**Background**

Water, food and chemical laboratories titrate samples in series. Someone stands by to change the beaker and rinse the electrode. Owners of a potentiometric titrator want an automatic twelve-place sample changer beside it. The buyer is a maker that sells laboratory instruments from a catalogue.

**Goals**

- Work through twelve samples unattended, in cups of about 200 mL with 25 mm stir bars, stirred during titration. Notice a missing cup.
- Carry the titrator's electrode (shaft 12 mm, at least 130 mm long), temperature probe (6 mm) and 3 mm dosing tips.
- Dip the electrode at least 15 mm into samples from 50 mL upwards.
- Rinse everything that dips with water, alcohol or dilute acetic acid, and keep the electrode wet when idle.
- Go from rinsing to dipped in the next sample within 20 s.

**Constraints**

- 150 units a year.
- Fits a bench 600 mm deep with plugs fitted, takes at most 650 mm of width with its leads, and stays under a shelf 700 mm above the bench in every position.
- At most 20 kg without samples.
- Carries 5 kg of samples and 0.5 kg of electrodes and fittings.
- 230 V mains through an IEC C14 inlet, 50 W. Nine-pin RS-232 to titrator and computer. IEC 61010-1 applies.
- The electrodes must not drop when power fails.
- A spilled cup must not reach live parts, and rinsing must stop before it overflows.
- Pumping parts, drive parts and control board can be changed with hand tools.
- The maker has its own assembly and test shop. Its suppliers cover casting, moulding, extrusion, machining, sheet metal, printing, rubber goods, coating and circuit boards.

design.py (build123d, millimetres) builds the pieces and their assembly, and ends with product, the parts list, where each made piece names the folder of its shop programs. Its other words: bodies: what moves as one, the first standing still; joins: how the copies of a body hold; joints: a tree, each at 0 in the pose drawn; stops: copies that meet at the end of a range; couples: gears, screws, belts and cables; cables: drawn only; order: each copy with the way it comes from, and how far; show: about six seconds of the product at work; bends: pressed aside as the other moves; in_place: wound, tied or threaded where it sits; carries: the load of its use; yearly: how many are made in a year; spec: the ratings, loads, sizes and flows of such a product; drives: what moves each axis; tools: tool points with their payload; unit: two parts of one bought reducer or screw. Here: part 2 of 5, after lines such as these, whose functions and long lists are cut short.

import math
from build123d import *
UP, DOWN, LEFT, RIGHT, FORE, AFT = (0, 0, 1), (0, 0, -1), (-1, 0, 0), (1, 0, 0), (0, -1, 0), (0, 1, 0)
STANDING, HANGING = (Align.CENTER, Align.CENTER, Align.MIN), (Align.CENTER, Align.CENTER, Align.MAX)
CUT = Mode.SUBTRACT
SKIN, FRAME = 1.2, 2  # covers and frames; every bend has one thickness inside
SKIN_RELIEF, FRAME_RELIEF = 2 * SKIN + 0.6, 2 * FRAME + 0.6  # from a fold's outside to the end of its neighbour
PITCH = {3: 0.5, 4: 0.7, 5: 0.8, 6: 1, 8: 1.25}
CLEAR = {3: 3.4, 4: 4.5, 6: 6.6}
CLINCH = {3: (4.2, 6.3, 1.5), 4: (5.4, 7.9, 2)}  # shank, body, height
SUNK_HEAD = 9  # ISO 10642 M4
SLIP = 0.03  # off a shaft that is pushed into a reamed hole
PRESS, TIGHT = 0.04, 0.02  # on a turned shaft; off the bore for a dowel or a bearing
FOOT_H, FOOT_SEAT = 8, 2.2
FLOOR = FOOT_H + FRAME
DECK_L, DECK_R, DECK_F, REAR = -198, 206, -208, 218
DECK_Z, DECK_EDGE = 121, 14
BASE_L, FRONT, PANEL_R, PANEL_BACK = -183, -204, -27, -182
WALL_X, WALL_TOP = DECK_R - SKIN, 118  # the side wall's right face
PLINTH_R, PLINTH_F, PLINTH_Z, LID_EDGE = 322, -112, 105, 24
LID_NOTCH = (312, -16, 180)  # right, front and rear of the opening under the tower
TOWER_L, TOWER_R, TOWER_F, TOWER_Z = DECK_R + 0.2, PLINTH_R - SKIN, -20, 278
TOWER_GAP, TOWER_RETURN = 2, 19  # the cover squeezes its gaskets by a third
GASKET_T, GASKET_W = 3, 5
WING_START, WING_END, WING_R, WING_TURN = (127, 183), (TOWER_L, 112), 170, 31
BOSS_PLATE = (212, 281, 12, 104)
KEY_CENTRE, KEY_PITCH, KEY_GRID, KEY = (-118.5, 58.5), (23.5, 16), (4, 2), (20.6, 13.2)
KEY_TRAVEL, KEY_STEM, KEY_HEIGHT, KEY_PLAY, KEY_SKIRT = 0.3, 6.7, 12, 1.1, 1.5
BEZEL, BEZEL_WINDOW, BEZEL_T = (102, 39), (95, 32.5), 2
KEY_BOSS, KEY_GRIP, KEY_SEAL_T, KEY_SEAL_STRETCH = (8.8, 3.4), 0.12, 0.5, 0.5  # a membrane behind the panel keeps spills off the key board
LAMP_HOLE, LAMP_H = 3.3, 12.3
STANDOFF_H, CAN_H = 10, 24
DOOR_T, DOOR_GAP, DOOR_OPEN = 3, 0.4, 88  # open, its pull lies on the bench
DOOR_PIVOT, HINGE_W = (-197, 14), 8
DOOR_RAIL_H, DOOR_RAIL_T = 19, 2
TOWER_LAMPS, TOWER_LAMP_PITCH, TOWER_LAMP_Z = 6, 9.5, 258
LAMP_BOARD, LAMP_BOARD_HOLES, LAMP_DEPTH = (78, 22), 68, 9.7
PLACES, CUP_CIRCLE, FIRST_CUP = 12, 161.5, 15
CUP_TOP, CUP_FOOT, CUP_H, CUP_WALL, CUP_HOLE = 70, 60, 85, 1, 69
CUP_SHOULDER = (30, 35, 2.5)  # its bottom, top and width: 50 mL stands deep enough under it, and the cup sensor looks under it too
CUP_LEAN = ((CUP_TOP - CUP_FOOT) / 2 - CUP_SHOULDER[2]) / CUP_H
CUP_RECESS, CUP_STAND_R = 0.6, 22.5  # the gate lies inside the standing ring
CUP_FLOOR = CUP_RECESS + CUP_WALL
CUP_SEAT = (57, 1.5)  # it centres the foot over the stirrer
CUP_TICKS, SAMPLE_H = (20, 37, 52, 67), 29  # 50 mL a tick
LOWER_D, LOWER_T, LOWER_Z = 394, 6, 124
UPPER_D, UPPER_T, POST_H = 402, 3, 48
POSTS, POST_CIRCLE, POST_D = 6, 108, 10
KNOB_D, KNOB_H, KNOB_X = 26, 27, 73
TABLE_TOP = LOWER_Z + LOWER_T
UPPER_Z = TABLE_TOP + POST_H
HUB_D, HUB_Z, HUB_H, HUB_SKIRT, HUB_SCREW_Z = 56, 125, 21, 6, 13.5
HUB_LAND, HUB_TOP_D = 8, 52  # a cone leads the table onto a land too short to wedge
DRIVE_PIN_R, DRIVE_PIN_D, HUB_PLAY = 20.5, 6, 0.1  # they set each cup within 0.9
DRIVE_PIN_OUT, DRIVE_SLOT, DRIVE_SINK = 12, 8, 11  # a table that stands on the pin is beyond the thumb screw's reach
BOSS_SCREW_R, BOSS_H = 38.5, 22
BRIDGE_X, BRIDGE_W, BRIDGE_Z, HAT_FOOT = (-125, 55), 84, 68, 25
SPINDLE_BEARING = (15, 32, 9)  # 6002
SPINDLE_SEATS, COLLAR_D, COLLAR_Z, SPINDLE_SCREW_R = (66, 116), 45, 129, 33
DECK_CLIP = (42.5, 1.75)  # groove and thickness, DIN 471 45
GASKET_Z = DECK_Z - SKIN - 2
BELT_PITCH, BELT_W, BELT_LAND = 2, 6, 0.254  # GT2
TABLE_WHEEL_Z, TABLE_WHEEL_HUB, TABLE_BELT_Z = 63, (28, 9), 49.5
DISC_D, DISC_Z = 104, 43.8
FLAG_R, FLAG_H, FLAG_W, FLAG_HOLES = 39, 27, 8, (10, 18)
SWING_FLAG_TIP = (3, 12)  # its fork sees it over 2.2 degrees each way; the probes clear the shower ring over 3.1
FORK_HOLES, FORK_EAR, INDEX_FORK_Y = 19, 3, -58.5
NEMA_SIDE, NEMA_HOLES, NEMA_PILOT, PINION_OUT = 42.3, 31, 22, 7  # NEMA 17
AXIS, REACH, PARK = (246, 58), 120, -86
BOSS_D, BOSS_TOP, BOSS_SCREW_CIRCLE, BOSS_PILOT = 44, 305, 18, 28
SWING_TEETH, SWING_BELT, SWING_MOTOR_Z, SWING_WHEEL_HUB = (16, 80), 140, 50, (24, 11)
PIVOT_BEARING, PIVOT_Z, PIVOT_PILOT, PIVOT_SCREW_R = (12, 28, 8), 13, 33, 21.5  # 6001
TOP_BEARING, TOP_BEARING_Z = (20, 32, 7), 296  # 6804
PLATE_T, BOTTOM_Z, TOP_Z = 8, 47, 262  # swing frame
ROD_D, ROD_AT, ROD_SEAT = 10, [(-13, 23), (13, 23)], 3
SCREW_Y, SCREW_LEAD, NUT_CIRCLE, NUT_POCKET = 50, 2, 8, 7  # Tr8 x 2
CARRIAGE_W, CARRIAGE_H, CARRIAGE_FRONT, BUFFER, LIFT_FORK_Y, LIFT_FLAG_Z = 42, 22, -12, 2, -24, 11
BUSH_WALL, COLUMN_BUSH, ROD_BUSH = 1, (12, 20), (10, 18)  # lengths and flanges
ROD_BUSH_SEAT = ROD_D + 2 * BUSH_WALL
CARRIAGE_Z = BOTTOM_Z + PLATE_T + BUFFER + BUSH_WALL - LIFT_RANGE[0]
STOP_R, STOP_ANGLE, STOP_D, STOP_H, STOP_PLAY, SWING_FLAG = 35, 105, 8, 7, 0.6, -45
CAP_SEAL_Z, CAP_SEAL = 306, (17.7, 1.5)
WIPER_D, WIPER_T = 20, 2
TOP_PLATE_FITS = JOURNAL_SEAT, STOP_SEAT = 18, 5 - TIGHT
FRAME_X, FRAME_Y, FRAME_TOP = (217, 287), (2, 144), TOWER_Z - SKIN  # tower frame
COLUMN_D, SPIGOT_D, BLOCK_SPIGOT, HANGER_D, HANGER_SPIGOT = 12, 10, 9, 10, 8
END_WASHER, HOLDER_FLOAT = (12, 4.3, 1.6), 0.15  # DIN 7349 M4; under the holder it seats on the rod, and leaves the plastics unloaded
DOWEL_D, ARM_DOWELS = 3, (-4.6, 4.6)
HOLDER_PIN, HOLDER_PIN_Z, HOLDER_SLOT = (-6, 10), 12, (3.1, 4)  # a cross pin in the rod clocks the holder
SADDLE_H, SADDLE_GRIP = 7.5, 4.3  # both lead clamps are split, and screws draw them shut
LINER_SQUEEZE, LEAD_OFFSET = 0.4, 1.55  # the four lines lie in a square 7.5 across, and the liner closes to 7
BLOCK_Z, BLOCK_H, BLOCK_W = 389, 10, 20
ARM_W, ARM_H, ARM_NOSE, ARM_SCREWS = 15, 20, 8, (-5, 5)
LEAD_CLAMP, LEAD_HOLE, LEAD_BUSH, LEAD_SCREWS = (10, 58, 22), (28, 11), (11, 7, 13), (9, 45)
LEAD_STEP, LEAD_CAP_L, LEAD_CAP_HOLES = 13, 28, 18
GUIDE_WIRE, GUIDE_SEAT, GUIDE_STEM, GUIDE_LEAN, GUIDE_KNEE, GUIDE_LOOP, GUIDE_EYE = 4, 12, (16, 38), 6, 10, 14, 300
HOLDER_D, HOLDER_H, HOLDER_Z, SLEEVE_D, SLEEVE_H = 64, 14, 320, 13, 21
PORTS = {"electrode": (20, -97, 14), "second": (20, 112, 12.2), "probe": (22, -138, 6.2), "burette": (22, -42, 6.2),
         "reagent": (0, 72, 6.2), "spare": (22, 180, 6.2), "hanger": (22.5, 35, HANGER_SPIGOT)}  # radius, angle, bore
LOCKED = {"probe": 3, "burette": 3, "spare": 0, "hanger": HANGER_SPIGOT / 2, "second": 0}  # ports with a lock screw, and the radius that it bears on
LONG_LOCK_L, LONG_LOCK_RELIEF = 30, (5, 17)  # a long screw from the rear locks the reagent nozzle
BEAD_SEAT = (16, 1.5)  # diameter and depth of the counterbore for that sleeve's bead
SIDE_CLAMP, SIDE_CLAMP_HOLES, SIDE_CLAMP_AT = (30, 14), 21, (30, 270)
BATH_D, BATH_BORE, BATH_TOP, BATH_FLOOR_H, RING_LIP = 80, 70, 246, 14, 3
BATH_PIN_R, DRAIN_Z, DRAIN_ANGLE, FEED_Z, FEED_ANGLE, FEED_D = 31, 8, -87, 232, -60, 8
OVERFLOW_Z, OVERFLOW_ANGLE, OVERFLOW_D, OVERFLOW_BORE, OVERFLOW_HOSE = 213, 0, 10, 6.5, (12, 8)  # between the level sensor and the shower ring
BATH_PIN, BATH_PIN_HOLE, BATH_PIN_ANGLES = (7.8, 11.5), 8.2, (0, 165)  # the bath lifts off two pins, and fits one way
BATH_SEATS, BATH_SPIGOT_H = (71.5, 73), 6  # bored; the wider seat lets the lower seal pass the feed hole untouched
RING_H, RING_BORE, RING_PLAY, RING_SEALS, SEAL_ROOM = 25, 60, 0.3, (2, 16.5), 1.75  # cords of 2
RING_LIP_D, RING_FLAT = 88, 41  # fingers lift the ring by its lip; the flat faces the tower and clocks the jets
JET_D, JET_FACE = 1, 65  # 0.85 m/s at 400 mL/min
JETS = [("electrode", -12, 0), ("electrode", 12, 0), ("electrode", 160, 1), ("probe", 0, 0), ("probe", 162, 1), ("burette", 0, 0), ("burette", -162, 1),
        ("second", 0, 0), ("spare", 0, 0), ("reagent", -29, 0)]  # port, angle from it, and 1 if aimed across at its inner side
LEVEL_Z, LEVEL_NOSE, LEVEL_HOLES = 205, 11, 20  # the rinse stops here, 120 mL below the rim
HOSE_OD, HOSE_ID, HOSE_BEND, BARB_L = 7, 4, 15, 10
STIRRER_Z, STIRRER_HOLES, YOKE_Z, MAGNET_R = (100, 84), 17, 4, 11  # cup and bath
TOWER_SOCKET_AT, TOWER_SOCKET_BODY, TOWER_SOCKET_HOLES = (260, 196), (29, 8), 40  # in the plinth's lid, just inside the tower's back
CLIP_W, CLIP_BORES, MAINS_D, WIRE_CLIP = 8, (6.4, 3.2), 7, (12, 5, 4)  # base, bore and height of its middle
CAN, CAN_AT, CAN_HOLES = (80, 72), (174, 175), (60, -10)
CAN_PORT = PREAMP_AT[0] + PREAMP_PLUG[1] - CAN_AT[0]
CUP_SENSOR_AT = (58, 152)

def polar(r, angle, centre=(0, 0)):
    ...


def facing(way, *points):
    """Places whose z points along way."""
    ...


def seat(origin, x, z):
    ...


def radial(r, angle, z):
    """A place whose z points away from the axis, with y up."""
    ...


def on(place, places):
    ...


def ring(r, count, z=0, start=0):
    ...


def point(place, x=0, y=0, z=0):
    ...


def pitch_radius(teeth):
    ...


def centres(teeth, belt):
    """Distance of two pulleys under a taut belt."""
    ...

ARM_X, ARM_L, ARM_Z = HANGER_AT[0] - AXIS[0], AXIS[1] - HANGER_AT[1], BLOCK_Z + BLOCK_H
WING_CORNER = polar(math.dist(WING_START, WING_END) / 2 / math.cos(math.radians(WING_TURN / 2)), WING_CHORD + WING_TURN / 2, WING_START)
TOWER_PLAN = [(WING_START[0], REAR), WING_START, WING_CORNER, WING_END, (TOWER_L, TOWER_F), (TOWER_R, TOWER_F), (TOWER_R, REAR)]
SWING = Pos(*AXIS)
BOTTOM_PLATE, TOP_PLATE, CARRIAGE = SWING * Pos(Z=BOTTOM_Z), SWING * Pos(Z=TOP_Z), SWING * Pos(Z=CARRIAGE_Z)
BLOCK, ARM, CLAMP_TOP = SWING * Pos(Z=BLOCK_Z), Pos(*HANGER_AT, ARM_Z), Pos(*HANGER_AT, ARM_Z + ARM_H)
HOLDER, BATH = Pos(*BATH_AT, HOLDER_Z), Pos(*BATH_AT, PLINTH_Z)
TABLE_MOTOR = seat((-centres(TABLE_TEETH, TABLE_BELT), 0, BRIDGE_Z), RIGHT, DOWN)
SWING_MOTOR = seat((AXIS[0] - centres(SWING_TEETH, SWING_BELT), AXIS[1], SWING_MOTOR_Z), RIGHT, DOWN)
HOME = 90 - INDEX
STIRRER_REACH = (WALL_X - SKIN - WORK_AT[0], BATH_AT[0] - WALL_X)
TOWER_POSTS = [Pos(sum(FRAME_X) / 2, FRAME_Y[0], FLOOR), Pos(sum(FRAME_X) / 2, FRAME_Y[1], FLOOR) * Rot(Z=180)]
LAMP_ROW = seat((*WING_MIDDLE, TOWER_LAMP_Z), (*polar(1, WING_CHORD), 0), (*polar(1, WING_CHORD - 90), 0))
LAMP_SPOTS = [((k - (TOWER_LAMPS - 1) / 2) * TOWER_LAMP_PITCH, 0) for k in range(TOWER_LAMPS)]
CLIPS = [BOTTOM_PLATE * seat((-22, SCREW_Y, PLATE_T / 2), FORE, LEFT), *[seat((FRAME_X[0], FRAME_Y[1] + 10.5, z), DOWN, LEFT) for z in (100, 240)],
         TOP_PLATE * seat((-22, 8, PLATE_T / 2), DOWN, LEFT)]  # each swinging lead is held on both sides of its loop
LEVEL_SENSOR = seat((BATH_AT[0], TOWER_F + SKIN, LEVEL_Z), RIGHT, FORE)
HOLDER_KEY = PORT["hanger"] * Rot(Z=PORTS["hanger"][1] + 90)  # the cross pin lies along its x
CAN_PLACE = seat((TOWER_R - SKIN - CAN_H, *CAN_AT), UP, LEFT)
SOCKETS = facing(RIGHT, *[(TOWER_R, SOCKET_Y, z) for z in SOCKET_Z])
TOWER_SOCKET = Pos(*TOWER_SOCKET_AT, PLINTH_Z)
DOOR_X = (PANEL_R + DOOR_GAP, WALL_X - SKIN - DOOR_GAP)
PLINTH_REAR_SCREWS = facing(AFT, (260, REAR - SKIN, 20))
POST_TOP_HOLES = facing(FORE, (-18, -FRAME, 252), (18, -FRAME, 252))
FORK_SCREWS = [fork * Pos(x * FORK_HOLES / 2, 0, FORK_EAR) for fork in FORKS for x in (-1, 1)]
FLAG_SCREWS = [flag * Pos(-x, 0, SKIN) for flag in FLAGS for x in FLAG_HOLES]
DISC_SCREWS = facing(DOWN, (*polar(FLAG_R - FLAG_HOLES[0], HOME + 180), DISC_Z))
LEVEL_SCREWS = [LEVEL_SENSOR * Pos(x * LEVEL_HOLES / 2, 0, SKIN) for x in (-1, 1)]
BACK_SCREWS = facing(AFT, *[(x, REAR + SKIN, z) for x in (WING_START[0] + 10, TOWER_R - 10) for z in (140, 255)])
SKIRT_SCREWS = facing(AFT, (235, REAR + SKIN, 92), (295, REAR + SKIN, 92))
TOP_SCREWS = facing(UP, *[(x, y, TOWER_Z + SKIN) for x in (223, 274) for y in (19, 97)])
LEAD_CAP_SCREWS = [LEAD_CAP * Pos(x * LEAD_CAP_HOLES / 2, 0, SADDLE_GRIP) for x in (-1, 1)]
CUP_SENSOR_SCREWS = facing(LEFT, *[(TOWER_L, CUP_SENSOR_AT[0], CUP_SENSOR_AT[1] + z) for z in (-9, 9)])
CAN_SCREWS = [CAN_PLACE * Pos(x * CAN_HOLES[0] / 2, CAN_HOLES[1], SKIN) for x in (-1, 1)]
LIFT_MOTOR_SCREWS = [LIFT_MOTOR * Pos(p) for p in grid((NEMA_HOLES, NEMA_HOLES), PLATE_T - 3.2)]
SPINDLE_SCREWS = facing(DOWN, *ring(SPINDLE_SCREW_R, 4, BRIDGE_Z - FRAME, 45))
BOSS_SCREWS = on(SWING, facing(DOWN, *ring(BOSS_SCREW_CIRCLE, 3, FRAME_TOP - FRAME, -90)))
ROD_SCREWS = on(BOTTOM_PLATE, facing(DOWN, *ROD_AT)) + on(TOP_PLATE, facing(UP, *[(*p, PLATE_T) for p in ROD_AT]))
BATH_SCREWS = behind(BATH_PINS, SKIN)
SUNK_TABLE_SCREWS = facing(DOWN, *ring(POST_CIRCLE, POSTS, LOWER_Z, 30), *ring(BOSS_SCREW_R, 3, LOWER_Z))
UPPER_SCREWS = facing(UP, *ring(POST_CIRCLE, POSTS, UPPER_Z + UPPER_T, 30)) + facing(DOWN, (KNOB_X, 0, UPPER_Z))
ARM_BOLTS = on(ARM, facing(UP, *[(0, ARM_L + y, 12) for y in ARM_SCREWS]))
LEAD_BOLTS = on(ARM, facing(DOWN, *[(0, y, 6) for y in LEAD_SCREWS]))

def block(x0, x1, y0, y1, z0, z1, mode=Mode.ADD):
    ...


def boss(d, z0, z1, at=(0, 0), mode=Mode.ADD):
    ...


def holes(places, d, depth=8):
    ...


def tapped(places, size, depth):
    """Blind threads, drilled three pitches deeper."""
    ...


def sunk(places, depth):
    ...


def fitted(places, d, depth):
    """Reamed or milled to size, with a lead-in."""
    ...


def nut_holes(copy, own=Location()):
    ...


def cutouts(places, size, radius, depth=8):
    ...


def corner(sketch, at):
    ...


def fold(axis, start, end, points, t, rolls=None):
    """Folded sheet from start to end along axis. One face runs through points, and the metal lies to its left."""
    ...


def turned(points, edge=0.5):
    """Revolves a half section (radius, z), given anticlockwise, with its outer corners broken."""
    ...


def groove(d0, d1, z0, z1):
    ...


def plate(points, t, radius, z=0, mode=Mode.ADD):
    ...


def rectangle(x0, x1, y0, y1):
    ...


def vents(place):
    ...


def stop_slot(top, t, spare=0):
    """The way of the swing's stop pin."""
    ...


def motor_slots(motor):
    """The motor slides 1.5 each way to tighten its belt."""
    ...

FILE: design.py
def make_plinth_wall():
    left, front, rear = WALL_X + 0.2, PLINTH_F + SKIN, REAR - SKIN
    with BuildPart() as part:
        fold("Z", FLOOR + SKIN_RELIEF, PLINTH_Z - 2 * SKIN - 0.2, [(left, front), (TOWER_R, front), (TOWER_R, rear), (left, rear)], SKIN)
        fold("X", left, TOWER_R - SKIN_RELIEF, [(front, FLOOR + 10), (front, FLOOR), (front + 18, FLOOR)], SKIN)
        fold("Y", front + 19, rear - 7, [(TOWER_R - 18, FLOOR), (TOWER_R, FLOOR), (TOWER_R, FLOOR + 10)], SKIN)
        block(left, TOWER_R - SKIN_RELIEF, rear - SKIN, rear, FOOT_H, FLOOR + SKIN_RELIEF)
        holes(PLINTH_REAR_SCREWS, CLEAR[3])
        nut_holes("Plinth wall-1")
    return part.part


def make_plinth_lid():
    low, high, left = PLINTH_Z - LID_EDGE, PLINTH_Z - 2 * SKIN, WALL_X + SKIN_RELIEF
    with BuildPart() as part:
        fold("X", left, PLINTH_R - SKIN_RELIEF, [(REAR, low), (REAR, PLINTH_Z), (PLINTH_F, PLINTH_Z), (PLINTH_F, low)], SKIN)
        fold("Y", PLINTH_F + SKIN_RELIEF, REAR - SKIN_RELIEF, [(PLINTH_R, low), (PLINTH_R, PLINTH_Z), (left, PLINTH_Z)], SKIN)
        fold("Y", PLINTH_F + SKIN_RELIEF, LID_NOTCH[1], [(left + 5, PLINTH_Z), (WALL_X, PLINTH_Z), (WALL_X, PLINTH_Z - 16)], SKIN)
        block(WALL_X + 0.2, PLINTH_R, PLINTH_F, PLINTH_F + SKIN, low, high)
        block(TOWER_R, PLINTH_R, PLINTH_F + SKIN + 0.4, REAR - SKIN - 0.4, low, high)
        plate(rectangle(WALL_X - 10, LID_NOTCH[0], *LID_NOTCH[1:]), 10, 4, PLINTH_Z - 5, CUT)
        cutouts([TOWER_SOCKET], [side + 0.4 for side in TOWER_SOCKET_BODY], 0.6)
        holes(BATH_SCREWS, CLEAR[4])
        holes(SKIRT_SCREWS, CLEAR[3])
        nut_holes("Plinth lid-1")
    return part.part


def make_tower_shell():
    with BuildPart() as part:
        fold("Z", PLINTH_Z + TOWER_GAP, FRAME_TOP, [*TOWER_PLAN[4:], (TOWER_R - TOWER_RETURN, REAR)], SKIN)
        holes(SOCKETS, 10.2)
        holes([LEVEL_SENSOR * Pos(Z=SKIN)], LEVEL_NOSE + 0.4)  # behind the bath
        holes(LEVEL_SCREWS, CLEAR[3])
        nut_holes("Tower shell-1")
    return part.part


def make_tower_wing():
    front = TOWER_F + SKIN
    with BuildPart() as part:
        fold("Z", DECK_Z + TOWER_GAP, FRAME_TOP, [(WING_START[0] + TOWER_RETURN, REAR), *TOWER_PLAN[:4], (TOWER_L, front)], SKIN, {3: WING_R})
        holes([LAMP_ROW * Pos(*spot, 3) for spot in LAMP_SPOTS], LAMP_HOLE + 0.2)
        holes(facing(LEFT, (TOWER_L, *CUP_SENSOR_AT)), 8)  # the cup sensor looks through it
        holes(CUP_SENSOR_SCREWS, CLEAR[3])
        nut_holes("Tower wing-1")
    return part.part


def make_tower_top():
    with BuildPart() as part:
        with BuildSketch(Plane.XY.offset(FRAME_TOP)) as outline:
            Polygon(*TOWER_PLAN, align=None)
            fillet(corner(outline, WING_CORNER), WING_R)
            fillet(corner(outline, WING_END), SKIN)
            fillet([corner(outline, TOWER_PLAN[k]) for k in (0, 1, 5, 6)], 2 * SKIN)
        extrude(amount=SKIN)
        holes([SWING * Pos(Z=TOWER_Z)], BOSS_D + 2)
        stop_slot(TOWER_Z, SKIN, 0.6)  # under the boss plate
        holes(TOP_SCREWS, CLEAR[3])
    return part.part


def make_tower_back():
    with BuildPart() as part:
        with BuildSketch(Plane.XZ.offset(-REAR - SKIN)):
            with Locations((WING_START[0], PLINTH_Z - LID_EDGE + 2)):
                RectangleRounded(TOWER_R - WING_START[0], TOWER_Z - PLINTH_Z + LID_EDGE - 2, 2, align=Align.MIN)
        extrude(amount=SKIN)
        holes(BACK_SCREWS + SKIRT_SCREWS, CLEAR[3])
        vents(seat((AXIS[0], REAR + SKIN, 230), UP, AFT))
    return part.part


def make_boss_plate():
    with BuildPart() as part:
        plate(rectangle(*BOSS_PLATE), SKIN, 3, TOWER_Z)
        holes([SWING * Pos(Z=TOWER_Z + SKIN)], BOSS_D + 0.8)
        holes(TOP_SCREWS, CLEAR[3])
    return part.part


def make_lamp_bracket():
    top, half = FRAME_TOP - TOWER_LAMP_Z, LAMP_BOARD[0] / 2
    with BuildPart() as part:
        fold("X", -half, half, [(top, -LAMP_DEPTH - 11), (top, SKIN - LAMP_DEPTH), (-6, SKIN - LAMP_DEPTH)], SKIN)
        cutouts([Pos(0, -4, 0)], (LAMP_BOARD_HOLES - 11, 16), 2, 20)
        nut_holes("Lamp bracket-1", LAMP_ROW)
    return part.part


def make_preamp_can():
    x, y, rim = CAN[0] / 2, CAN[1] / 2, 5 - CAN_H
    with BuildPart() as part:
        fold("Y", SKIN_RELIEF - y, y - SKIN_RELIEF, [(x, rim), (x, SKIN), (-x, SKIN), (-x, rim)], SKIN)
        fold("X", SKIN_RELIEF - x, x - SKIN_RELIEF, [(y, rim), (y, SKIN), (-y, SKIN), (-y, rim)], SKIN)
        holes(on(CAN_PLACE.inverse(), CAN_SCREWS), CLEAR[3])
        holes([Pos(0, CAN_PORT, SKIN)], 16)
    return part.part


def make_bezel():
    with BuildPart() as part:
        with BuildSketch():
            RectangleRounded(*BEZEL, 1)
            RectangleRounded(*BEZEL_WINDOW, 0.5, mode=CUT)
        extrude(amount=BEZEL_T)
    return part.part


def make_key_seal():
    """It is stuck on the panel's back round every cut-out, and its holes are stretched over the keys' bosses."""
    with BuildPart() as part:
        with BuildSketch():
            RectangleRounded(*BEZEL, 6)
            with GridLocations(*KEY_PITCH, *KEY_GRID):
                Circle((KEY_BOSS[0] - KEY_SEAL_STRETCH) / 2, mode=CUT)
        extrude(amount=KEY_SEAL_T)
    return part.part


def make_key():
    """Its origin is the spot that rests on the switch's stem, which four crush ribs grip."""
    wall, rib = 1.3, 0.4
    with BuildPart() as part:
        with BuildSketch(Plane.XY.offset(-KEY_SKIRT)):
            RectangleRounded(*KEY, 1.6)
        extrude(amount=KEY_SKIRT + wall, taper=1.5)
        chamfer(part.edges().group_by(Axis.Z)[-1], 0.6)
        with BuildSketch(Plane.XY.offset(-KEY_SKIRT)):
            RectangleRounded(KEY[0] - 2 * wall, KEY[1] - 2 * wall, 0.6)
        extrude(amount=KEY_SKIRT, taper=1.5, mode=CUT)
        with BuildSketch():
            Circle(KEY_BOSS[0] / 2)
        extrude(amount=KEY_BOSS[1], dir=DOWN, taper=1)
        fillet(part.edges().filter_by_position(Axis.Z, 0, 0), 0.4)
        with BuildSketch() as bore:
            Circle(KEY_STEM / 2 + 0.05)
            with PolarLocations((KEY_STEM - KEY_GRIP) / 2 + rib, 4):
                Circle(rib, mode=CUT)
        extrude(bore.sketch, amount=KEY_BOSS[1], dir=DOWN, mode=CUT)
    return part.part


def make_door():
    """Its origin lies on the hinge line."""
    with BuildPart() as part:
        block(*DOOR_X, FRONT - DOOR_PIVOT[0], FRONT + DOOR_T - DOOR_PIVOT[0], FOOT_H + 0.5 - DOOR_PIVOT[1], DECK_Z - DECK_EDGE - 1 - DOOR_PIVOT[1])
    return part.part


def make_hinge_block():
    half = DOOR_PIVOT[0] - FRONT - DOOR_T
    with BuildPart() as part:
        plate(rectangle(-half, half, -half, 14), HINGE_W, 1)
        holes([Pos(Z=HINGE_W)], 3.05, HINGE_W)
    return part.part


def make_door_pull():
    with BuildPart() as part:
        with BuildSketch():
            Polygon((-6, 0), (6, 0), (6, 3.5), (10, 5.5), (10, 8), (-10, 8), (-10, 5.5), (-6, 3.5), align=None)  # lips for wet fingers
        extrude(amount=DOOR_T)
    return part.part


def make_door_rail():
    """It stiffens the door between its hinge blocks."""
    with BuildPart() as part:
        plate(rectangle(DOOR_X[0] + HINGE_W + 0.5, DOOR_X[1] - HINGE_W - 0.5, 0, DOOR_RAIL_H), DOOR_RAIL_T, 0)
    return part.part


def make_saddle(length, thick, pitch):
    """Half of a lead clamp; its origin lies on the axis of its seat."""
    with BuildPart() as part:
        Box(length, thick, SADDLE_H, align=STANDING)
        fillet(part.edges().filter_by(Axis.Y).group_by(Axis.Z)[-1], 1.5)
        holes(facing(AFT, (0, thick / 2, 0)), LEAD_BUSH[0], thick)
        with Locations((-pitch / 2, 0, SADDLE_H), (pitch / 2, 0, SADDLE_H)):
            CounterBoreHole(CLEAR[3] / 2, 3, SADDLE_H - SADDLE_GRIP)
    return part.part


def make_side_clamp():
    return make_saddle(*SIDE_CLAMP, SIDE_CLAMP_HOLES)


# ---------------------------------------------------------------- table
def make_cup():
    """200 mL titration cup, narrower under its shoulder."""
    foot, (low, high, step) = CUP_FOOT / 2, CUP_SHOULDER
    shoulder = [(foot + CUP_LEAN * low, low), (foot + step + CUP_LEAN * high, high)]
    with BuildPart() as part:
        with BuildSketch(Plane.XZ) as section:
            inner = foot - CUP_WALL + CUP_LEAN * CUP_WALL
            Polygon((0, CUP_RECESS), (CUP_STAND_R - 1, CUP_RECESS), (CUP_STAND_R, 0), (foot, 0), *shoulder, (CUP_TOP / 2, CUP_H), (CUP_TOP / 2 - CUP_WALL, CUP_H),
                    *[(r - CUP_WALL, z + 0.3) for r, z in shoulder[::-1]], (inner, CUP_WALL), (CUP_STAND_R + 0.3, CUP_WALL), (CUP_STAND_R - 0.7, CUP_FLOOR), (0, CUP_FLOOR), align=None)
            fillet(corner(section, (inner, CUP_WALL)), 6 - CUP_WALL)
            fillet(corner(section, (CUP_FOOT / 2, 0)), 6)
        revolve(axis=Axis.Z)
        with BuildSketch(Plane.XZ.rotated((0, 0, -20))):
            with Locations(*[(foot + (step if z > high else 0) + CUP_LEAN * z, z) for z in CUP_TICKS]):
                Polygon((-0.3, -1.5), (0.15, 0), (-0.3, 1.5), align=None)
        revolve(axis=Axis.Z, revolution_arc=40)
    return part.part


def make_sample():
    """The liquid in a cup, round its stir bar."""
    with BuildPart() as part:
        with BuildSketch(Plane.XZ) as section:
            inner = CUP_FOOT / 2 - CUP_WALL - 0.05
            Polygon((0, CUP_FLOOR), (inner, CUP_FLOOR), (inner + CUP_LEAN * (SAMPLE_H - CUP_FLOOR), SAMPLE_H), (0, SAMPLE_H), align=None)
            fillet(corner(section, (inner, CUP_FLOOR)), 6)
        revolve(axis=Axis.Z)
        block(-12.6, 12.6, -3.1, 3.1, 0, CUP_FLOOR + 6.1, CUT)
    return part.part


def make_lower_plate(seats=True):
    with BuildPart() as part:
        boss(LOWER_D, 0, LOWER_T)
        holes([Pos(Z=LOWER_T)], HUB_D + 6)
        holes(facing(UP, *ring(CUP_CIRCLE, PLACES, LOWER_T, FIRST_CUP)), CLEAR[4])  # they drain the seats
        if seats:
            holes(facing(UP, *ring(CUP_CIRCLE, PLACES, LOWER_T, FIRST_CUP)), *CUP_SEAT)
        sunk(on(Pos(Z=-LOWER_Z), SUNK_TABLE_SCREWS), LOWER_T)
    return part.part


def make_upper_plate():
    with BuildPart() as part:
        with BuildSketch():
            Circle(UPPER_D / 2)
            with PolarLocations(CUP_CIRCLE, PLACES, FIRST_CUP):
                Circle(CUP_HOLE / 2, mode=CUT)
            Circle(40, mode=CUT)  # a hand reaches the thumb screw
        extrude(amount=UPPER_T)
        holes(on(Pos(Z=-UPPER_Z), UPPER_SCREWS), CLEAR[4])
    return part.part


def make_table_post():
    with BuildPart() as part:
        turned([(0, 0), (POST_D / 2, 0), (POST_D / 2, POST_H), (0, POST_H)])
        tapped(facing(DOWN, (0, 0, 0)) + facing(UP, (0, 0, POST_H)), 4, 8)
    return part.part


def make_knob():
    with BuildPart() as part:
        turned([(0, 0), (KNOB_D / 2, 0), (KNOB_D / 2, KNOB_H), (0, KNOB_H)], 1.5)
        tapped(facing(DOWN, (0, 0, 0)), 4, 11)
    return part.part


def make_table_boss(slot=True):
    bore, seat_z = (HUB_D + HUB_PLAY) / 2, HUB_Z + HUB_H - TABLE_TOP
    with BuildPart() as part:
        turned([(bore, 0), (44, 0), (44, 10), (33, 10), (33, BOSS_H), (CLEAR[6] / 2, BOSS_H), (CLEAR[6] / 2, seat_z), (bore, seat_z)])
        holes(facing(UP, *ring(BOSS_SCREW_R, 3, 10)), 4, 10)
        with Locations(*facing(DOWN, (-DRIVE_PIN_R, 0, seat_z))):
            CounterSinkHole(DRIVE_PIN_D / 2 - 0.5, DRIVE_SINK / 2, BOSS_H - seat_z, 90)
        if slot:
            cutouts([Pos(-DRIVE_PIN_R, 0, BOSS_H)], (DRIVE_SLOT, DRIVE_PIN_D + HUB_PLAY), DRIVE_PIN_D)
    return part.part


def make_hub():
    bore, skirt = SPINDLE_BEARING[0] / 2, COLLAR_D / 2 + 1.5
    with BuildPart() as part:
        turned([(skirt, 0), (HUB_D / 2, 0), (HUB_D / 2, HUB_LAND), (HUB_TOP_D / 2, HUB_H - 1), (HUB_TOP_D / 2 - 1, HUB_H), (bore, HUB_H), (bore, HUB_SKIRT), (skirt, HUB_SKIRT)])
        fitted([Pos(-DRIVE_PIN_R, 0, HUB_H)], DRIVE_PIN_D - TIGHT, HUB_H)
        holes([radial(HUB_D / 2, 0, HUB_SCREW_Z)], 6, 11)
        holes([radial(HUB_D / 2, 0, HUB_SCREW_Z)], 4, HUB_D / 2)
    return part.part


def make_spindle():
    r, top = SPINDLE_BEARING[0] / 2, HUB_Z + HUB_H - 0.3 - DISC_Z
    low, high, hub = SPINDLE_SEATS[0] - DISC_Z, SPINDLE_SEATS[1] + SPINDLE_BEARING[2] - DISC_Z, HUB_Z + HUB_SKIRT - DISC_Z
    with BuildPart() as part:
        turned([(0, 0), (r, 0), (r, high), (10, high), (10, hub), (r - SLIP / 2, hub), (r - SLIP / 2, top), (0, top)])
        groove(14.3, 16, low - 1.1, low)  # DIN 471
        block(r - 1, r, -r, r, 0, TABLE_WHEEL_Z - DISC_Z - 1, CUT)
        block(r - 1, r, -r, r, hub + 3, top, CUT)
        tapped([Pos(Z=top)], 6, 12)
    return part.part


def make_spindle_housing():
    bore, top, step = SPINDLE_BEARING[1] / 2, COLLAR_Z - BRIDGE_Z, GASKET_Z - BRIDGE_Z
    floor, clip = SPINDLE_SEATS[0] - BRIDGE_Z, SPINDLE_SEATS[1] + SPINDLE_BEARING[2] - BRIDGE_Z
    with BuildPart() as part:
        turned([(14.5, -4), (20, -4), (20, 0), (38, 0), (38, 8), (27, 8), (27, step), (COLLAR_D / 2, step), (COLLAR_D / 2, top), (bore, top), (bore, floor), (14.5, floor)])
        groove(30, 33.7, clip, clip + 1.3)  # DIN 472
        groove(DECK_CLIP[0], COLLAR_D + 1, DECK_Z - 0.1 - BRIDGE_Z, DECK_Z + DECK_CLIP[1] - BRIDGE_Z)  # this circlip holds the deck on its gasket
        holes(facing(UP, *ring(SPINDLE_SCREW_R, 4, 8, 45)), 4)
    return part.part


def make_bearing_spacer():
    length = SPINDLE_SEATS[1] - SPINDLE_SEATS[0] - SPINDLE_BEARING[2]
    with BuildPart() as part:
        turned([(13, 0), (15.9, 0), (15.9, length), (13, length)])
    return part.part


def make_deck_gasket():
    with BuildPart() as part:
        boss(54, 0, GASKET_T)
        boss(COLLAR_D, 0, GASKET_T, mode=CUT)
    return part.part


def make_index_disc():
    with BuildPart() as part:
        with BuildSketch():
            Circle(DISC_D / 2)
            Circle(SPINDLE_BEARING[0] / 2 + 0.1, mode=CUT)
            with PolarLocations(DISC_D / 2, PLACES, HOME):
                Rectangle(16, 2, mode=CUT)
        extrude(amount=SKIN)
        holes(on(Pos(Z=-DISC_Z), FLAG_SCREWS[:2] + DISC_SCREWS), CLEAR[3])
    return part.part


def make_flag():
    with BuildPart() as part:
        fold("Y", -FLAG_W / 2, FLAG_W / 2, [(-FLAG_HOLES[1] - 4.5, 0), (SKIN / 2, 0), (SKIN / 2, FLAG_H)], SKIN)
        holes([Pos(-x, 0, SKIN) for x in FLAG_HOLES], CLEAR[3])
    return part.part


def make_swing_flag():
    width, length = SWING_FLAG_TIP
    with BuildPart() as part:
        add(make_flag())
        for y in (-FLAG_W - width / 2, width / 2):
            block(-SKIN, SKIN, y, y + FLAG_W, FLAG_H - length, FLAG_H, CUT)
    return part.part


def make_bridge():
    (x0, x1), top = BRIDGE_X, BRIDGE_Z - FRAME
    with BuildPart() as part:
        fold("Y", -BRIDGE_W / 2, BRIDGE_W / 2, [(x0 - HAT_FOOT, FLOOR), (x0, FLOOR), (x0, top), (x1, top), (x1, FLOOR), (x1 + HAT_FOOT, FLOOR)], FRAME)
        holes([Pos(Z=BRIDGE_Z)], 40.2)
        holes(SPINDLE_SCREWS, CLEAR[4])
        motor_slots(TABLE_MOTOR)
        nut_holes("Bridge-1")
    return part.part


def make_index_bracket():
    with BuildPart() as part:
        fold("X", -13, 13, [(INDEX_FORK_Y - 23, FLOOR), (INDEX_FORK_Y, FLOOR), (INDEX_FORK_Y, DISC_Z + 17)], FRAME)
        nut_holes("Index bracket-1")
    return part.part


# ---------------------------------------------------------------- tower frame, swing and lift
def make_motor_saddle():
    x, y, top = SWING_MOTOR.position.X, AXIS[1], SWING_MOTOR_Z - FRAME
    with BuildPart() as part:
        fold("X", x - 25, x + 25, [(y - 52, FLOOR), (y - 28, FLOOR), (y - 28, top), (y + 28, top), (y + 28, FLOOR), (y + 52, FLOOR)], FRAME)
        motor_slots(SWING_MOTOR)
        nut_holes("Motor saddle-1")
    return part.part


def make_tower_post():
    half, top = (FRAME_X[1] - FRAME_X[0]) / 2, FRAME_TOP - FLOOR - FRAME_RELIEF
    with BuildPart() as part:
        fold("Z", FRAME_RELIEF, top, [(half, -16), (half, 0), (-half, 0), (-half, -16)], FRAME)
        fold("X", FRAME_RELIEF - half, half - FRAME_RELIEF, [(-21, 0), (0, 0), (0, 10)], FRAME)
        holes(POST_TOP_HOLES, CLEAR[4])
        cutouts([seat((0, 0, 130), LEFT, AFT)], (36, 170), 6, 3)  # the lift screw is greased through it
        nut_holes("Tower post-2", TOWER_POSTS[1])
    return part.part


def make_head_plate():
    with BuildPart() as part:
        fold("X", *FRAME_X, [(FRAME_Y[1], FRAME_TOP - 23), (FRAME_Y[1], FRAME_TOP), (FRAME_Y[0], FRAME_TOP), (FRAME_Y[0], FRAME_TOP - 23)], FRAME)
        stop_slot(FRAME_TOP, FRAME)  # its ends are the swing's stops
        holes([SWING * Pos(Z=FRAME_TOP)], BOSS_PILOT + 0.2)
        holes(BOSS_SCREWS, CLEAR[3])
        nut_holes("Head plate-1")
    return part.part


def make_pivot_housing():
    """It is drawn out downward, so that the swing belt can be changed."""
    bore, floor, flange = PIVOT_BEARING[1] / 2, PIVOT_Z - FLOOR, PIVOT_SCREW_R + 4
    with BuildPart() as part:
        turned([(12, -FRAME - 3), (flange, -FRAME - 3), (flange, -FRAME), (PIVOT_PILOT / 2, -FRAME), (PIVOT_PILOT / 2, 15), (bore, 15), (bore, floor), (12, floor)])
        groove(26, 29.4, floor + PIVOT_BEARING[2], floor + PIVOT_BEARING[2] + 1.3)  # DIN 472
        holes(facing(DOWN, *ring(PIVOT_SCREW_R, 3, -FRAME - 3, 90)), CLEAR[3], 3)
    return part.part


def make_pivot_stub():
    """Its origin is level with the bearing's underside."""
    r, neck, wheel, top = PIVOT_BEARING[0] / 2, PIVOT_BEARING[2], BOTTOM_Z - SWING_WHEEL_HUB[1] - 9 - PIVOT_Z, BOTTOM_Z + PLATE_T - 0.5 - PIVOT_Z
    with BuildPart() as part:
        turned([(0, -3.5), (r, -3.5), (r, neck), (8, neck), (8, wheel), (r - SLIP / 2, wheel), (r - SLIP / 2, top), (0, top)])
        groove(11.5, 13, -1.1, 0)  # DIN 471
        block(-r, 1 - r, -r, r, wheel + 10, top, CUT)
    return part.part

def make_bottom_plate():
    with BuildPart() as part:
        plate([(-16, 72), (-22, 66), (-22, -20), (-14, -30), (19, -30), (27, -22), (22, 66), (16, 72)], PLATE_T, 4)
        fitted(facing(DOWN, (0, 0, 0)), PIVOT_BEARING[0], PLATE_T)
        holes([Pos(0, SCREW_Y, PLATE_T)], NEMA_PILOT + 0.2, PLATE_T)
        fitted([Pos(*p, PLATE_T) for p in ROD_AT], ROD_D + SLIP, ROD_SEAT)
        own = BOTTOM_PLATE.inverse()
        sunk(on(own, ROD_SCREWS[:2]), PLATE_T)
        holes(on(own, LIFT_MOTOR_SCREWS), CLEAR[3])
        holes([own * p * Pos(Z=4) for p in LIFT_MOTOR_SCREWS], 6, 4)
        holes(on(own, FORK_SCREWS[8:10] + FLAG_SCREWS[2:4]), 3, 12)
        tapped([own * CLIPS[0]], 3, 6)
        holes([radial(22, 180, PLATE_T / 2)], 5, 8)
        holes([radial(22, 180, PLATE_T / 2)], 4, 22)
    return part.part


def make_top_plate():
    with BuildPart() as part:
        plate([(-10, 62), (-22, 34), (-22, -20), (-14, -30), (14, -30), (22, -20), (22, 34), (10, 62)], PLATE_T, 4)
        fitted([Pos(Z=PLATE_T)], JOURNAL_SEAT, PLATE_T)
        holes([Pos(0, SCREW_Y, PLATE_T)], 10.4, PLATE_T)  # the end of the lift screw stands free in it
        fitted([Pos(*polar(STOP_R, STOP_ANGLE), PLATE_T)], STOP_SEAT, PLATE_T)
        fitted(facing(DOWN, *ROD_AT), ROD_D + SLIP, ROD_SEAT)
        sunk(on(TOP_PLATE.inverse(), ROD_SCREWS[2:]), PLATE_T)
        holes(on(TOP_PLATE.inverse(), FORK_SCREWS[10:]), 3, 12)
        tapped([TOP_PLATE.inverse() * CLIPS[3]], 3, 6)
    return part.part


def make_guide_rod():
    length = TOP_Z - BOTTOM_Z - PLATE_T + 2 * ROD_SEAT
    with BuildPart() as part:
        turned([(0, 0), (ROD_D / 2, 0), (ROD_D / 2, length), (0, length)])
        tapped(facing(DOWN, (0, 0, 0)) + facing(UP, (0, 0, length)), 4, 9)
    return part.part


def make_carriage():
    """Its bushes on the two rods and the column's bush in the journal take the head's moment between them, 63 apart at the top of the lift and 243 at the bottom."""
    half = CARRIAGE_W / 2
    with BuildPart() as part:
        plate([(-half, CARRIAGE_FRONT), (half, CARRIAGE_FRONT), (half, 36), (14, 64), (-14, 64), (-half, 36)], CARRIAGE_H, 2)
        fitted([Pos(Z=CARRIAGE_H)], SPIGOT_D, CARRIAGE_H)
        fitted([Pos(*p, CARRIAGE_H) for p in ROD_AT] + facing(DOWN, *ROD_AT), ROD_BUSH_SEAT, CARRIAGE_H)
        holes([Pos(0, SCREW_Y, CARRIAGE_H)], 10.4, CARRIAGE_H)
        holes(facing(DOWN, (0, SCREW_Y, 0)), 23, NUT_POCKET)
        tapped(on(Pos(0, SCREW_Y), facing(DOWN, *ring(NUT_CIRCLE, 4, NUT_POCKET))), 3, 6)
        tapped(facing(FORE, *[(x, CARRIAGE_FRONT, LIFT_FLAG_Z) for x in FLAG_HOLES]), 3, 6)
        holes([radial(-CARRIAGE_FRONT, -90, 4.5)], 4, -CARRIAGE_FRONT)
    return part.part


def make_journal():
    bore, r, neck, top = COLUMN_D / 2 + 1, TOP_BEARING[0] / 2, TOP_BEARING_Z - TOP_Z, BOSS_TOP + 5 - TOP_Z
    with BuildPart() as part:
        turned([(bore, 0), ((JOURNAL_SEAT + PRESS) / 2, 0), ((JOURNAL_SEAT + PRESS) / 2, PLATE_T), (11.5, PLATE_T), (11.5, neck), (r, neck), (r, top), (bore, top)], 0.4)
        groove(CAP_SEAL[0], 2 * r + 1, CAP_SEAL_Z - TOP_Z, CAP_SEAL_Z + 2.1 - TOP_Z)
    return part.part


def make_tower_boss():
    bore, floor, top = (TOP_BEARING[1] - TIGHT) / 2, TOP_BEARING_Z - FRAME_TOP, BOSS_TOP - FRAME_TOP
    with BuildPart() as part:
        turned([(12.5, -FRAME), (BOSS_PILOT / 2, -FRAME), (BOSS_PILOT / 2, 0), (BOSS_D / 2, 0), (BOSS_D / 2, top), (bore, top), (bore, floor), (12.5, floor)])
        tapped(facing(DOWN, *ring(BOSS_SCREW_CIRCLE, 3, 0, -90)), 3, 7)
    return part.part


def make_drip_cap():
    """Its origin rests on the upper bearing's inner ring; an O-ring holds it there, and its lip keeps the column's wiper on the bush."""
    bore, lip, room = TOP_BEARING[0] / 2 + 0.05, COLUMN_D / 2 + 0.25, 8 + WIPER_T
    with BuildPart() as part:
        turned([(bore, 0), (11.8, 0), (11.8, 3), (BOSS_D / 2, 3), (BOSS_D / 2, 7), (12, room + 2), (lip, room + 2), (lip, room), (bore, room)], 0.4)
    return part.part


# ---------------------------------------------------------------- head
def make_column():
    """Its origin is the shoulder that stands on the carriage."""
    r, end, top = COLUMN_D / 2, (SPIGOT_D - SLIP) / 2, BLOCK_Z - CARRIAGE_Z - CARRIAGE_H
    low, high, neck = 0.5 - CARRIAGE_H, top + BLOCK_H - 0.3, (BLOCK_SPIGOT - SLIP) / 2
    with BuildPart() as part:
        turned([(0, low), (end, low), (end, 0), (r, 0), (r, top), (neck, top), (neck, high), (0, high)], 0.4)
        for d, z in ((SPIGOT_D, 4.5 - CARRIAGE_H), (BLOCK_SPIGOT, top + BLOCK_H / 2)):  # flats for the set screws
            block(-r, r, -r, 1 - d / 2, z - 2.5, z + 2.5, CUT)
        tapped([Pos(Z=high)], 4, 9.5)
    return part.part


def make_top_block():
    with BuildPart() as part:
        plate(rectangle(-8, ARM_X + ARM_W / 2, -BLOCK_W / 2, BLOCK_W / 2), BLOCK_H, 2)
        fitted(facing(DOWN, (0, 0, 0)), BLOCK_SPIGOT, BLOCK_H)
        fitted([Pos(ARM_X + x, 0, BLOCK_H) for x in ARM_DOWELS], DOWEL_D - TIGHT, BLOCK_H)
        holes([Pos(ARM_X, y, BLOCK_H) for y in ARM_SCREWS], 4, BLOCK_H)
        holes([radial(BLOCK_W / 2, -90, BLOCK_H / 2)], 4, BLOCK_W / 2)
    return part.part


def make_arm():
    """Its origin lies under it, on the hanger rod's axis."""
    with BuildPart() as part:
        plate(rectangle(-ARM_W / 2, ARM_W / 2, -ARM_NOSE, ARM_L + BLOCK_W / 2), ARM_H, 2)
        fitted(facing(DOWN, (0, 0, 0)), HANGER_SPIGOT, ARM_H)
        fitted(facing(DOWN, *[(x, ARM_L, 0) for x in ARM_DOWELS]), DOWEL_D + 0.05, 7)
        for bolts, size, head in ((ARM_BOLTS, 4, 8), (LEAD_BOLTS, 3, 6)):
            holes(on(ARM.inverse(), bolts), CLEAR[size], ARM_H)
            holes([ARM.inverse() * p * Pos(Z=ARM_H) for p in bolts], head, ARM_H)
        holes([radial(ARM_W / 2, 0, ARM_H / 2)], 4, ARM_W / 2)
    return part.part


def make_lead_clamp(step=True):
    """Its front carries the wire guide; the cap sits on the step behind."""
    width, length, height = LEAD_CLAMP
    with BuildPart() as part:
        plate(rectangle(-width / 2, width / 2, -ARM_NOSE, length - ARM_NOSE), height, 1.5)
        holes(facing(RIGHT, (width / 2, *LEAD_HOLE)), LEAD_BUSH[0], width)
        holes([Pos(Z=height)], GUIDE_WIRE + 0.1, GUIDE_SEAT)
        tapped(facing(DOWN, *[(0, y, 0) for y in LEAD_SCREWS]), 3, 7.5)
        holes([radial(ARM_NOSE, -90, height - GUIDE_SEAT / 2)], 3, ARM_NOSE)
        if step:
            block(-width, width, LEAD_STEP, length, LEAD_HOLE[1], height, CUT)
            holes(on(CLAMP_TOP.inverse(), LEAD_CAP_SCREWS), 3, height)
    return part.part


def make_lead_cap():
    return make_saddle(LEAD_CAP_L, LEAD_CLAMP[0], LEAD_CAP_HOLES)


def make_wire_guide():
    """A leaning stem with an open eye for the dosing lines."""
    lean = Location((-GUIDE_KNEE, 0, GUIDE_STEM[0])) * Rot(Y=-GUIDE_LEAN) * Pos(X=GUIDE_KNEE)
    eye = [point(lean, 0, GUIDE_LOOP - GUIDE_LOOP * math.cos(math.radians(a)), GUIDE_STEM[1] + GUIDE_LOOP * math.sin(math.radians(a))) for a in (0, GUIDE_EYE / 2, GUIDE_EYE)]
    with BuildPart() as part:
        with BuildLine():
            stem = Line((0, 0, 0), (0, 0, GUIDE_STEM[0]))
            TangentArc(stem @ 1, point(lean), tangent=UP)
            Line(point(lean), eye[0])
            ThreePointArc(*eye)
        with BuildSketch():
            Circle(GUIDE_WIRE / 2)
        sweep()
    return part.part


def make_hanger_rod():
    """Its origin is the shoulder under the arm."""
    r, end, neck, low = HANGER_D / 2, (HANGER_SPIGOT - SLIP) / 2, HOLDER_Z + HOLDER_H + SLEEVE_H + HOLDER_FLOAT - ARM_Z, HOLDER_Z - ARM_Z
    with BuildPart() as part:
        turned([(0, low), (end, low), (end, neck), (r, neck), (r, 0), (end, 0), (end, ARM_H - 0.5), (0, ARM_H - 0.5)], 0.4)
        block(3, r, -r, r, ARM_H / 2 - 2.5, ARM_H / 2 + 2.5, CUT)
        tapped(facing(DOWN, (0, 0, low)), 4, 6)
        holes([radial(HANGER_SPIGOT / 2, PORTS["hanger"][1] + 90, low + HOLDER_PIN_Z)], DOWEL_D - TIGHT, HANGER_SPIGOT)
    return part.part


def make_hanger_sleeve():
    with BuildPart() as part:
        turned([(4.05, 0), (SLEEVE_D / 2, 0), (SLEEVE_D / 2, SLEEVE_H), (4.05, SLEEVE_H)], 0.3)
    return part.part


def make_holder(slot=True):
    with BuildPart() as part:
        turned([(0, 0), (HOLDER_D / 2, 0), (HOLDER_D / 2, HOLDER_H), (0, HOLDER_H)], 1)
        for name, (r, angle, d) in PORTS.items():
            fitted([Pos(*polar(r, angle), HOLDER_H)], d, HOLDER_H)
            if name in LOCKED:
                holes([radial(HOLDER_D / 2, angle, HOLDER_H / 2)], 4, HOLDER_D / 2 - r)
        holes([Pos(*polar(*PORTS["electrode"][:2]), HOLDER_H)], *BEAD_SEAT)
        long_lock = radial(HOLDER_D / 2, PORTS["reagent"][1], HOLDER_H / 2)
        holes([long_lock], *LONG_LOCK_RELIEF)
        holes([long_lock], 4, HOLDER_D / 2)
        if slot:
            width, depth = HOLDER_SLOT
            cutouts([HOLDER.inverse() * HOLDER_KEY * Pos(X=sum(HOLDER_PIN) / 2)], (HOLDER_PIN[1] - HOLDER_PIN[0] + width, width), width, depth)
    return part.part


# ---------------------------------------------------------------- bath and stirrers
def make_bath_floor():
    spigot, top, port = BATH_SEATS[0] / 2 - 0.2, BATH_FLOOR_H + BATH_SPIGOT_H, radial(BATH_D / 2, DRAIN_ANGLE, DRAIN_Z)
    with BuildPart() as part:
        turned([(0, 0), (BATH_D / 2, 0), (BATH_D / 2, BATH_FLOOR_H), (spigot, BATH_FLOOR_H), (spigot, top), (33, top), (16, DRAIN_Z - 2.5), (0, DRAIN_Z - 2.5)])
        holes(facing(DOWN, *[(*polar(BATH_PIN_R, a), 0) for a in BATH_PIN_ANGLES]), BATH_PIN_HOLE, BATH_PIN[1] + 0.5)
        tapped([port], 8, 10)
        with Locations(port * Pos(Z=-10 - 3 * PITCH[8])):
            Cone(0, 3.4, 2.04, align=HANGING, mode=CUT)
        holes([port], 4.5, 26)
    return part.part


def make_bath_pin():
    d, high = BATH_PIN
    with BuildPart() as part:
        turned([(0, 0), (d / 2, 0), (d / 2, high - 2), (d / 2 - 1, high), (0, high)], 0.3)
        tapped(facing(DOWN, (0, 0, 0)), 4, 6)
    return part.part


def make_bath_wall():
    """The tube is bored at both ends; the chamfers lead the seals in, and take the weld."""
    low, bore, (narrow, wide) = PLINTH_Z + BATH_FLOOR_H, BATH_BORE / 2, (d / 2 for d in BATH_SEATS)
    top, ring_z, step = BATH_TOP - RING_LIP - low, BATH_TOP - RING_H - low, FEED_Z - FEED_D / 2 - 0.2 - low
    with BuildPart() as part:
        turned([(narrow, 0), (BATH_D / 2, 0), (BATH_D / 2, top), (wide, top), (wide, step), (narrow, step - 1.6), (narrow, ring_z - 1), (bore, ring_z - 2),
                (bore, BATH_SPIGOT_H + 1.5), (narrow, BATH_SPIGOT_H + 0.5)], 1)
        holes([radial(BATH_D / 2, FEED_ANGLE, FEED_Z - low)], FEED_D)
        holes([radial(BATH_D / 2, OVERFLOW_ANGLE, OVERFLOW_Z - low)], OVERFLOW_D)
    return part.part


def jet(port, turn, across):
    """Its mouth in the ring's channel; the water leaves along -z."""
    r, angle, _ = PORTS[port]
    start = Vector(*polar(JET_FACE / 2, angle + turn), FEED_Z - BATH_TOP + RING_H)
    return Plane(origin=start, z_dir=start - Vector(*polar(r * across, angle), start.Z)).location


def make_shower_ring():
    """Water runs round between its two seals and leaves by the jets."""
    (narrow, wide), bore = ((d - RING_PLAY) / 2 for d in BATH_SEATS), RING_BORE / 2
    neck, jets = RING_H - RING_LIP, FEED_Z - BATH_TOP + RING_H
    with BuildPart() as part:
        turned([(bore, 0), (narrow, 0), (narrow, jets + 3.2), (wide, jets + 4), (wide, neck), (RING_LIP_D / 2, neck), (RING_LIP_D / 2, RING_H), (bore, RING_H)])
        for seat_d, z in zip(BATH_SEATS, RING_SEALS):
            groove(seat_d - 2 * SEAL_ROOM, BATH_D, z, z + 2.7)
        groove(JET_FACE, BATH_D, jets - 3.5, jets + 2.2)
        holes([jet(*aim) * Pos(Z=0.2) for aim in JETS], JET_D, 4)
        block(-RING_LIP_D, RING_LIP_D, RING_FLAT, RING_LIP_D, 0, RING_H, CUT)
    return part.part


def make_stirrer_bracket(reach):
    with BuildPart() as part:
        fold("Y", -18, 18, [(reach, -30), (reach, FRAME), (-15, FRAME)], FRAME)
        holes([Pos(Z=FRAME)], 10.2)
        holes([Pos(0, y * STIRRER_HOLES / 2, FRAME) for y in (-1, 1)], CLEAR[3])
        holes(facing(RIGHT, (reach, -9, -21), (reach, 9, -21)), CLINCH[3][0])
    return part.part


def make_cup_stirrer_bracket():
    return make_stirrer_bracket(STIRRER_REACH[0])


def make_bath_stirrer_bracket():
    return make_stirrer_bracket(STIRRER_REACH[1])


def make_yoke():
    with BuildPart() as part:
        turned([(1.5, 0), (5.2, 0), (5.2, 7), (18, 7), (18, 10), (1.5, 10)], 0.3)
        holes(facing(UP, *ring(MAGNET_R, 2, 10)), 10.2, 1)
        holes([radial(5.2, 0, 3.5)], 3, 5.2)
    return part.part


# ---------------------------------------------------------------- bought: fasteners and machine parts
def make_screw(name):
    standard, size = name.split(" M")
    d, length = map(int, size.split("x"))
    head, high = {"ISO7045": {3: (5.6, 2.4), 4: (8, 3.1)}, "ISO7380": {3: (5.7, 1.65), 4: (7.6, 2.2)}, "ISO4762": {3: (5.5, 3), 4: (7, 4)}}.get(standard, {}).get(d, (0, 0))
    tip = [(0, -length), (0.38 * d, -length), (d / 2, 0.12 * d - length)]
    with BuildPart() as part:
        if standard == "ISO4026":
            turned([*tip, (d / 2, 0), (0, 0)], 0)
        elif standard == "ISO10642":
            turned([*tip, (d / 2, (d - SUNK_HEAD) / 2), (SUNK_HEAD / 2, 0), (0, 0)], 0)
        else:
            rim, crown = {"ISO7045": (0.45, 0.6), "ISO7380": (0.2, 0.5), "ISO4762": (0.9, 0.9)}[standard]
            turned([*tip, (d / 2, 0), (head / 2, 0), (head / 2, rim * high), (crown * head / 2, high), (0, high)], 0)
        with BuildSketch(Plane.XY.offset(high)):
            if standard == "ISO7045":
                Rectangle(d, d / 5)
                Rectangle(d / 5, d)
            else:
                RegularPolygon(d / 4 if standard == "ISO4026" else d / 3, 6, major_radius=False)
        extrude(amount=-0.38 * d, mode=CUT)
    return part.part


def make_tube(outer, bore, z0, z1):
    with BuildPart() as part:
        boss(outer, z0, z1)
        boss(bore, z0, z1, mode=CUT)
    return part.part


def make_pin(d, length):
    with BuildPart() as part:
        turned([(0, 0), (d / 2, 0), (d / 2, length), (0, length)], min(d / 10, 0.4))
    return part.part


def make_clinch_nut(size):
    shank, body, high = CLINCH[size]
    with BuildPart() as part:
        turned([(size / 2, -0.9), (shank / 2, -0.9), (shank / 2, 0), (body / 2, 0), (body / 2, high), (size / 2, high)], 0)
    return part.part


def make_hex_nut(d, flats, high):
    with BuildPart() as part:
        with BuildSketch():
            RegularPolygon(flats / 2, 6, major_radius=False)
            Circle(d / 2, mode=CUT)
        extrude(amount=high)
    return part.part


def make_weld_standoff(high):
    with BuildPart() as part:
        boss(6, 0, high)
        holes([Pos(Z=high)], 3, 7)
    return part.part


def make_weld_stud():
    with BuildPart() as part:
        turned([(0, 0), (4.5, 0), (4.5, 0.8), (2, 0.8), (2, 10), (0, 10)], 0.3)
    return part.part


def make_jack_screw():
    with BuildPart() as part:
        with BuildSketch():
            RegularPolygon(2.4, 6, major_radius=False)
            Circle(1.2, mode=CUT)
        extrude(amount=4.8)
        boss(3, -5, 0.5)
    return part.part


def make_thumb_screw():
    with BuildPart() as part:
        turned([(0, -16), (3, -16), (3, 0), (6, 0), (6, 10), (12, 10), (12, 15), (0, 15)])
    return part.part


def make_lock_screw(length=8):
    with BuildPart() as part:
        turned([(0, -length), (2, -length), (2, 0), (4.2, 0), (4.2, 4), (0, 4)])
        with BuildSketch(Plane.XY.offset(4)):
            RegularPolygon(1.5, 6, major_radius=False)
        extrude(amount=-2, mode=CUT)
    return part.part


def make_foot():
    with BuildPart() as part:
        turned([(3.4, -FOOT_H), (6.25, -FOOT_H), (7.5, 0), (1.65, 0), (1.65, -FOOT_SEAT), (3.4, -FOOT_SEAT)], 0)
    return part.part


def make_grommet(hole, bore, flange, grip=SKIN, slit=False):
    with BuildPart() as part:
        turned([(bore / 2, -grip - 1.5), (flange / 2, -grip - 1.5), (flange / 2, 1.5), (bore / 2, 1.5)])
        groove(hole, flange + 1, -grip, 0)
        if slit:
            block(0, flange, -0.25, 0.25, -grip - 2, 2, CUT)
    return part.part


def make_liner(grip):
    """A split grommet, larger than the clamp that closes it on the lines."""
    hole, bore, flange = LEAD_BUSH
    return make_grommet(hole + LINER_SQUEEZE, bore, flange, grip, True)


def make_p_clip(bore):
    """Its origin lies under its screw; the loop is on +x."""
    with BuildPart() as part:
        with BuildSketch(Plane.XZ):
            Polygon(*rectangle(-4, bore / 2 + 5.5, 0, 2), align=None)
            with Locations((bore / 2 + 5.5, bore / 2 + 1)):
                Circle(bore / 2 + 1)
                Circle(bore / 2, mode=CUT)
        extrude(amount=CLIP_W / 2, both=True)
        holes([Pos(Z=2)], 3.2)
    return part.part


def make_wire_clip():
    side, bore, high = WIRE_CLIP
    with BuildPart() as part:
        plate(rectangle(-side / 2, side / 2, -side / 2, side / 2), high - bore / 2, 1)
        with BuildSketch(Plane.XZ):
            with Locations((0, high)):
                Circle(bore / 2 + 1)
                Circle(bore / 2, mode=CUT)
        extrude(amount=3, both=True)
    return part.part


def make_hose_clamp():
    """It stands on a barb's neck; its toothed jaws overlap."""
    with BuildPart() as part:
        boss(HOSE_OD + 2.4, 1, 5.5)
        boss(HOSE_OD - 0.4, 1, 5.5, mode=CUT)
    return part.part


def make_o_ring(bore, cord):
    with BuildPart() as part:
        Torus((bore + cord) / 2, cord / 2)
    return part.part


def make_bearing_ring(bearing, outer):
    bore, outside, width = bearing
    split = bore + 0.32 * (outside - bore)
    return make_tube(outside, split + 0.6, 0, width) if outer else make_tube(split, bore, 0, width)


def make_circlip(outer, bore, t):  # without its plier lugs
    with BuildPart() as part:
        boss(outer, 0, t)
        boss(bore, 0, t, mode=CUT)
        block(-1.5, 1.5, 0, outer, 0, t, CUT)
    return part.part


def make_bush(bore, length, flange):
    inner, outer = bore / 2 + 0.025, bore / 2 + BUSH_WALL
    with BuildPart() as part:
        turned([(inner, BUSH_WALL - length), (outer, BUSH_WALL - length), (outer, 0), (flange / 2, 0), (flange / 2, BUSH_WALL), (inner, BUSH_WALL)], 0)
    return part.part


def make_pulley(teeth, bore, hub, screw, screw_angle, face_holes=()):
    r, (hub_d, hub_l) = pitch_radius(teeth) - BELT_LAND, hub
    with BuildPart() as part:
        with BuildSketch(Plane.XY.offset(hub_l + 1)):
            Circle(r)
            with PolarLocations(r - 0.15, teeth):
                Circle(0.62, mode=CUT)
        extrude(amount=7)
        boss(hub_d, 0, hub_l)
        for z in (hub_l, hub_l + 8):
            boss(round(2 * r + 3.8), z, z + 1)
        boss(bore, 0, hub_l + 9, mode=CUT)
        holes([radial(hub_d / 2, screw_angle, hub_l / 2)], screw, hub_d / 2)
        if face_holes:
            holes(face_holes, 3, 12)
    return part.part


def make_belt(teeth, count):
    """The small pulley turns about the origin, the large one on +x."""
    (r1, r2), c = map(pitch_radius, teeth), centres(teeth, count)
    wrap = 90 + math.degrees(math.asin((r2 - r1) / c))
    arc, run = math.radians(wrap) * r2, math.sqrt(c * c - (r2 - r1) ** 2)

    def spot(s, out):
        s = (s + count * BELT_PITCH / 2) % (count * BELT_PITCH) - count * BELT_PITCH / 2
        if abs(s) < arc:
            x, y = polar(r2 + out, math.degrees(abs(s) / r2), (c, 0))
        elif abs(s) < arc + run:
            x, y = polar(abs(s) - arc, wrap + 90, polar(r2 + out, wrap, (c, 0)))
        else:
            x, y = polar(r1 + out, wrap + math.degrees((abs(s) - arc - run) / r1))
        return x, math.copysign(y, s)

    back = [spot(s, 0.38) for s in (-arc, 0, arc, arc + run, count * BELT_PITCH / 2, -arc - run)]
    with BuildPart() as part:
        with BuildSketch():
            with BuildLine():
                ThreePointArc(*back[:3])
                Line(*back[2:4])
                ThreePointArc(*back[3:])
                Line(back[5], back[0])
            make_face()
            Polygon(*[spot(k * BELT_PITCH + s, -BELT_LAND - deep) for k in range(count) for s, deep in ((-0.58, 0), (-0.3, 0.62), (0.3, 0.62), (0.58, 0))], align=None, mode=CUT)
        extrude(amount=BELT_W / 2, both=True)
    return part.part
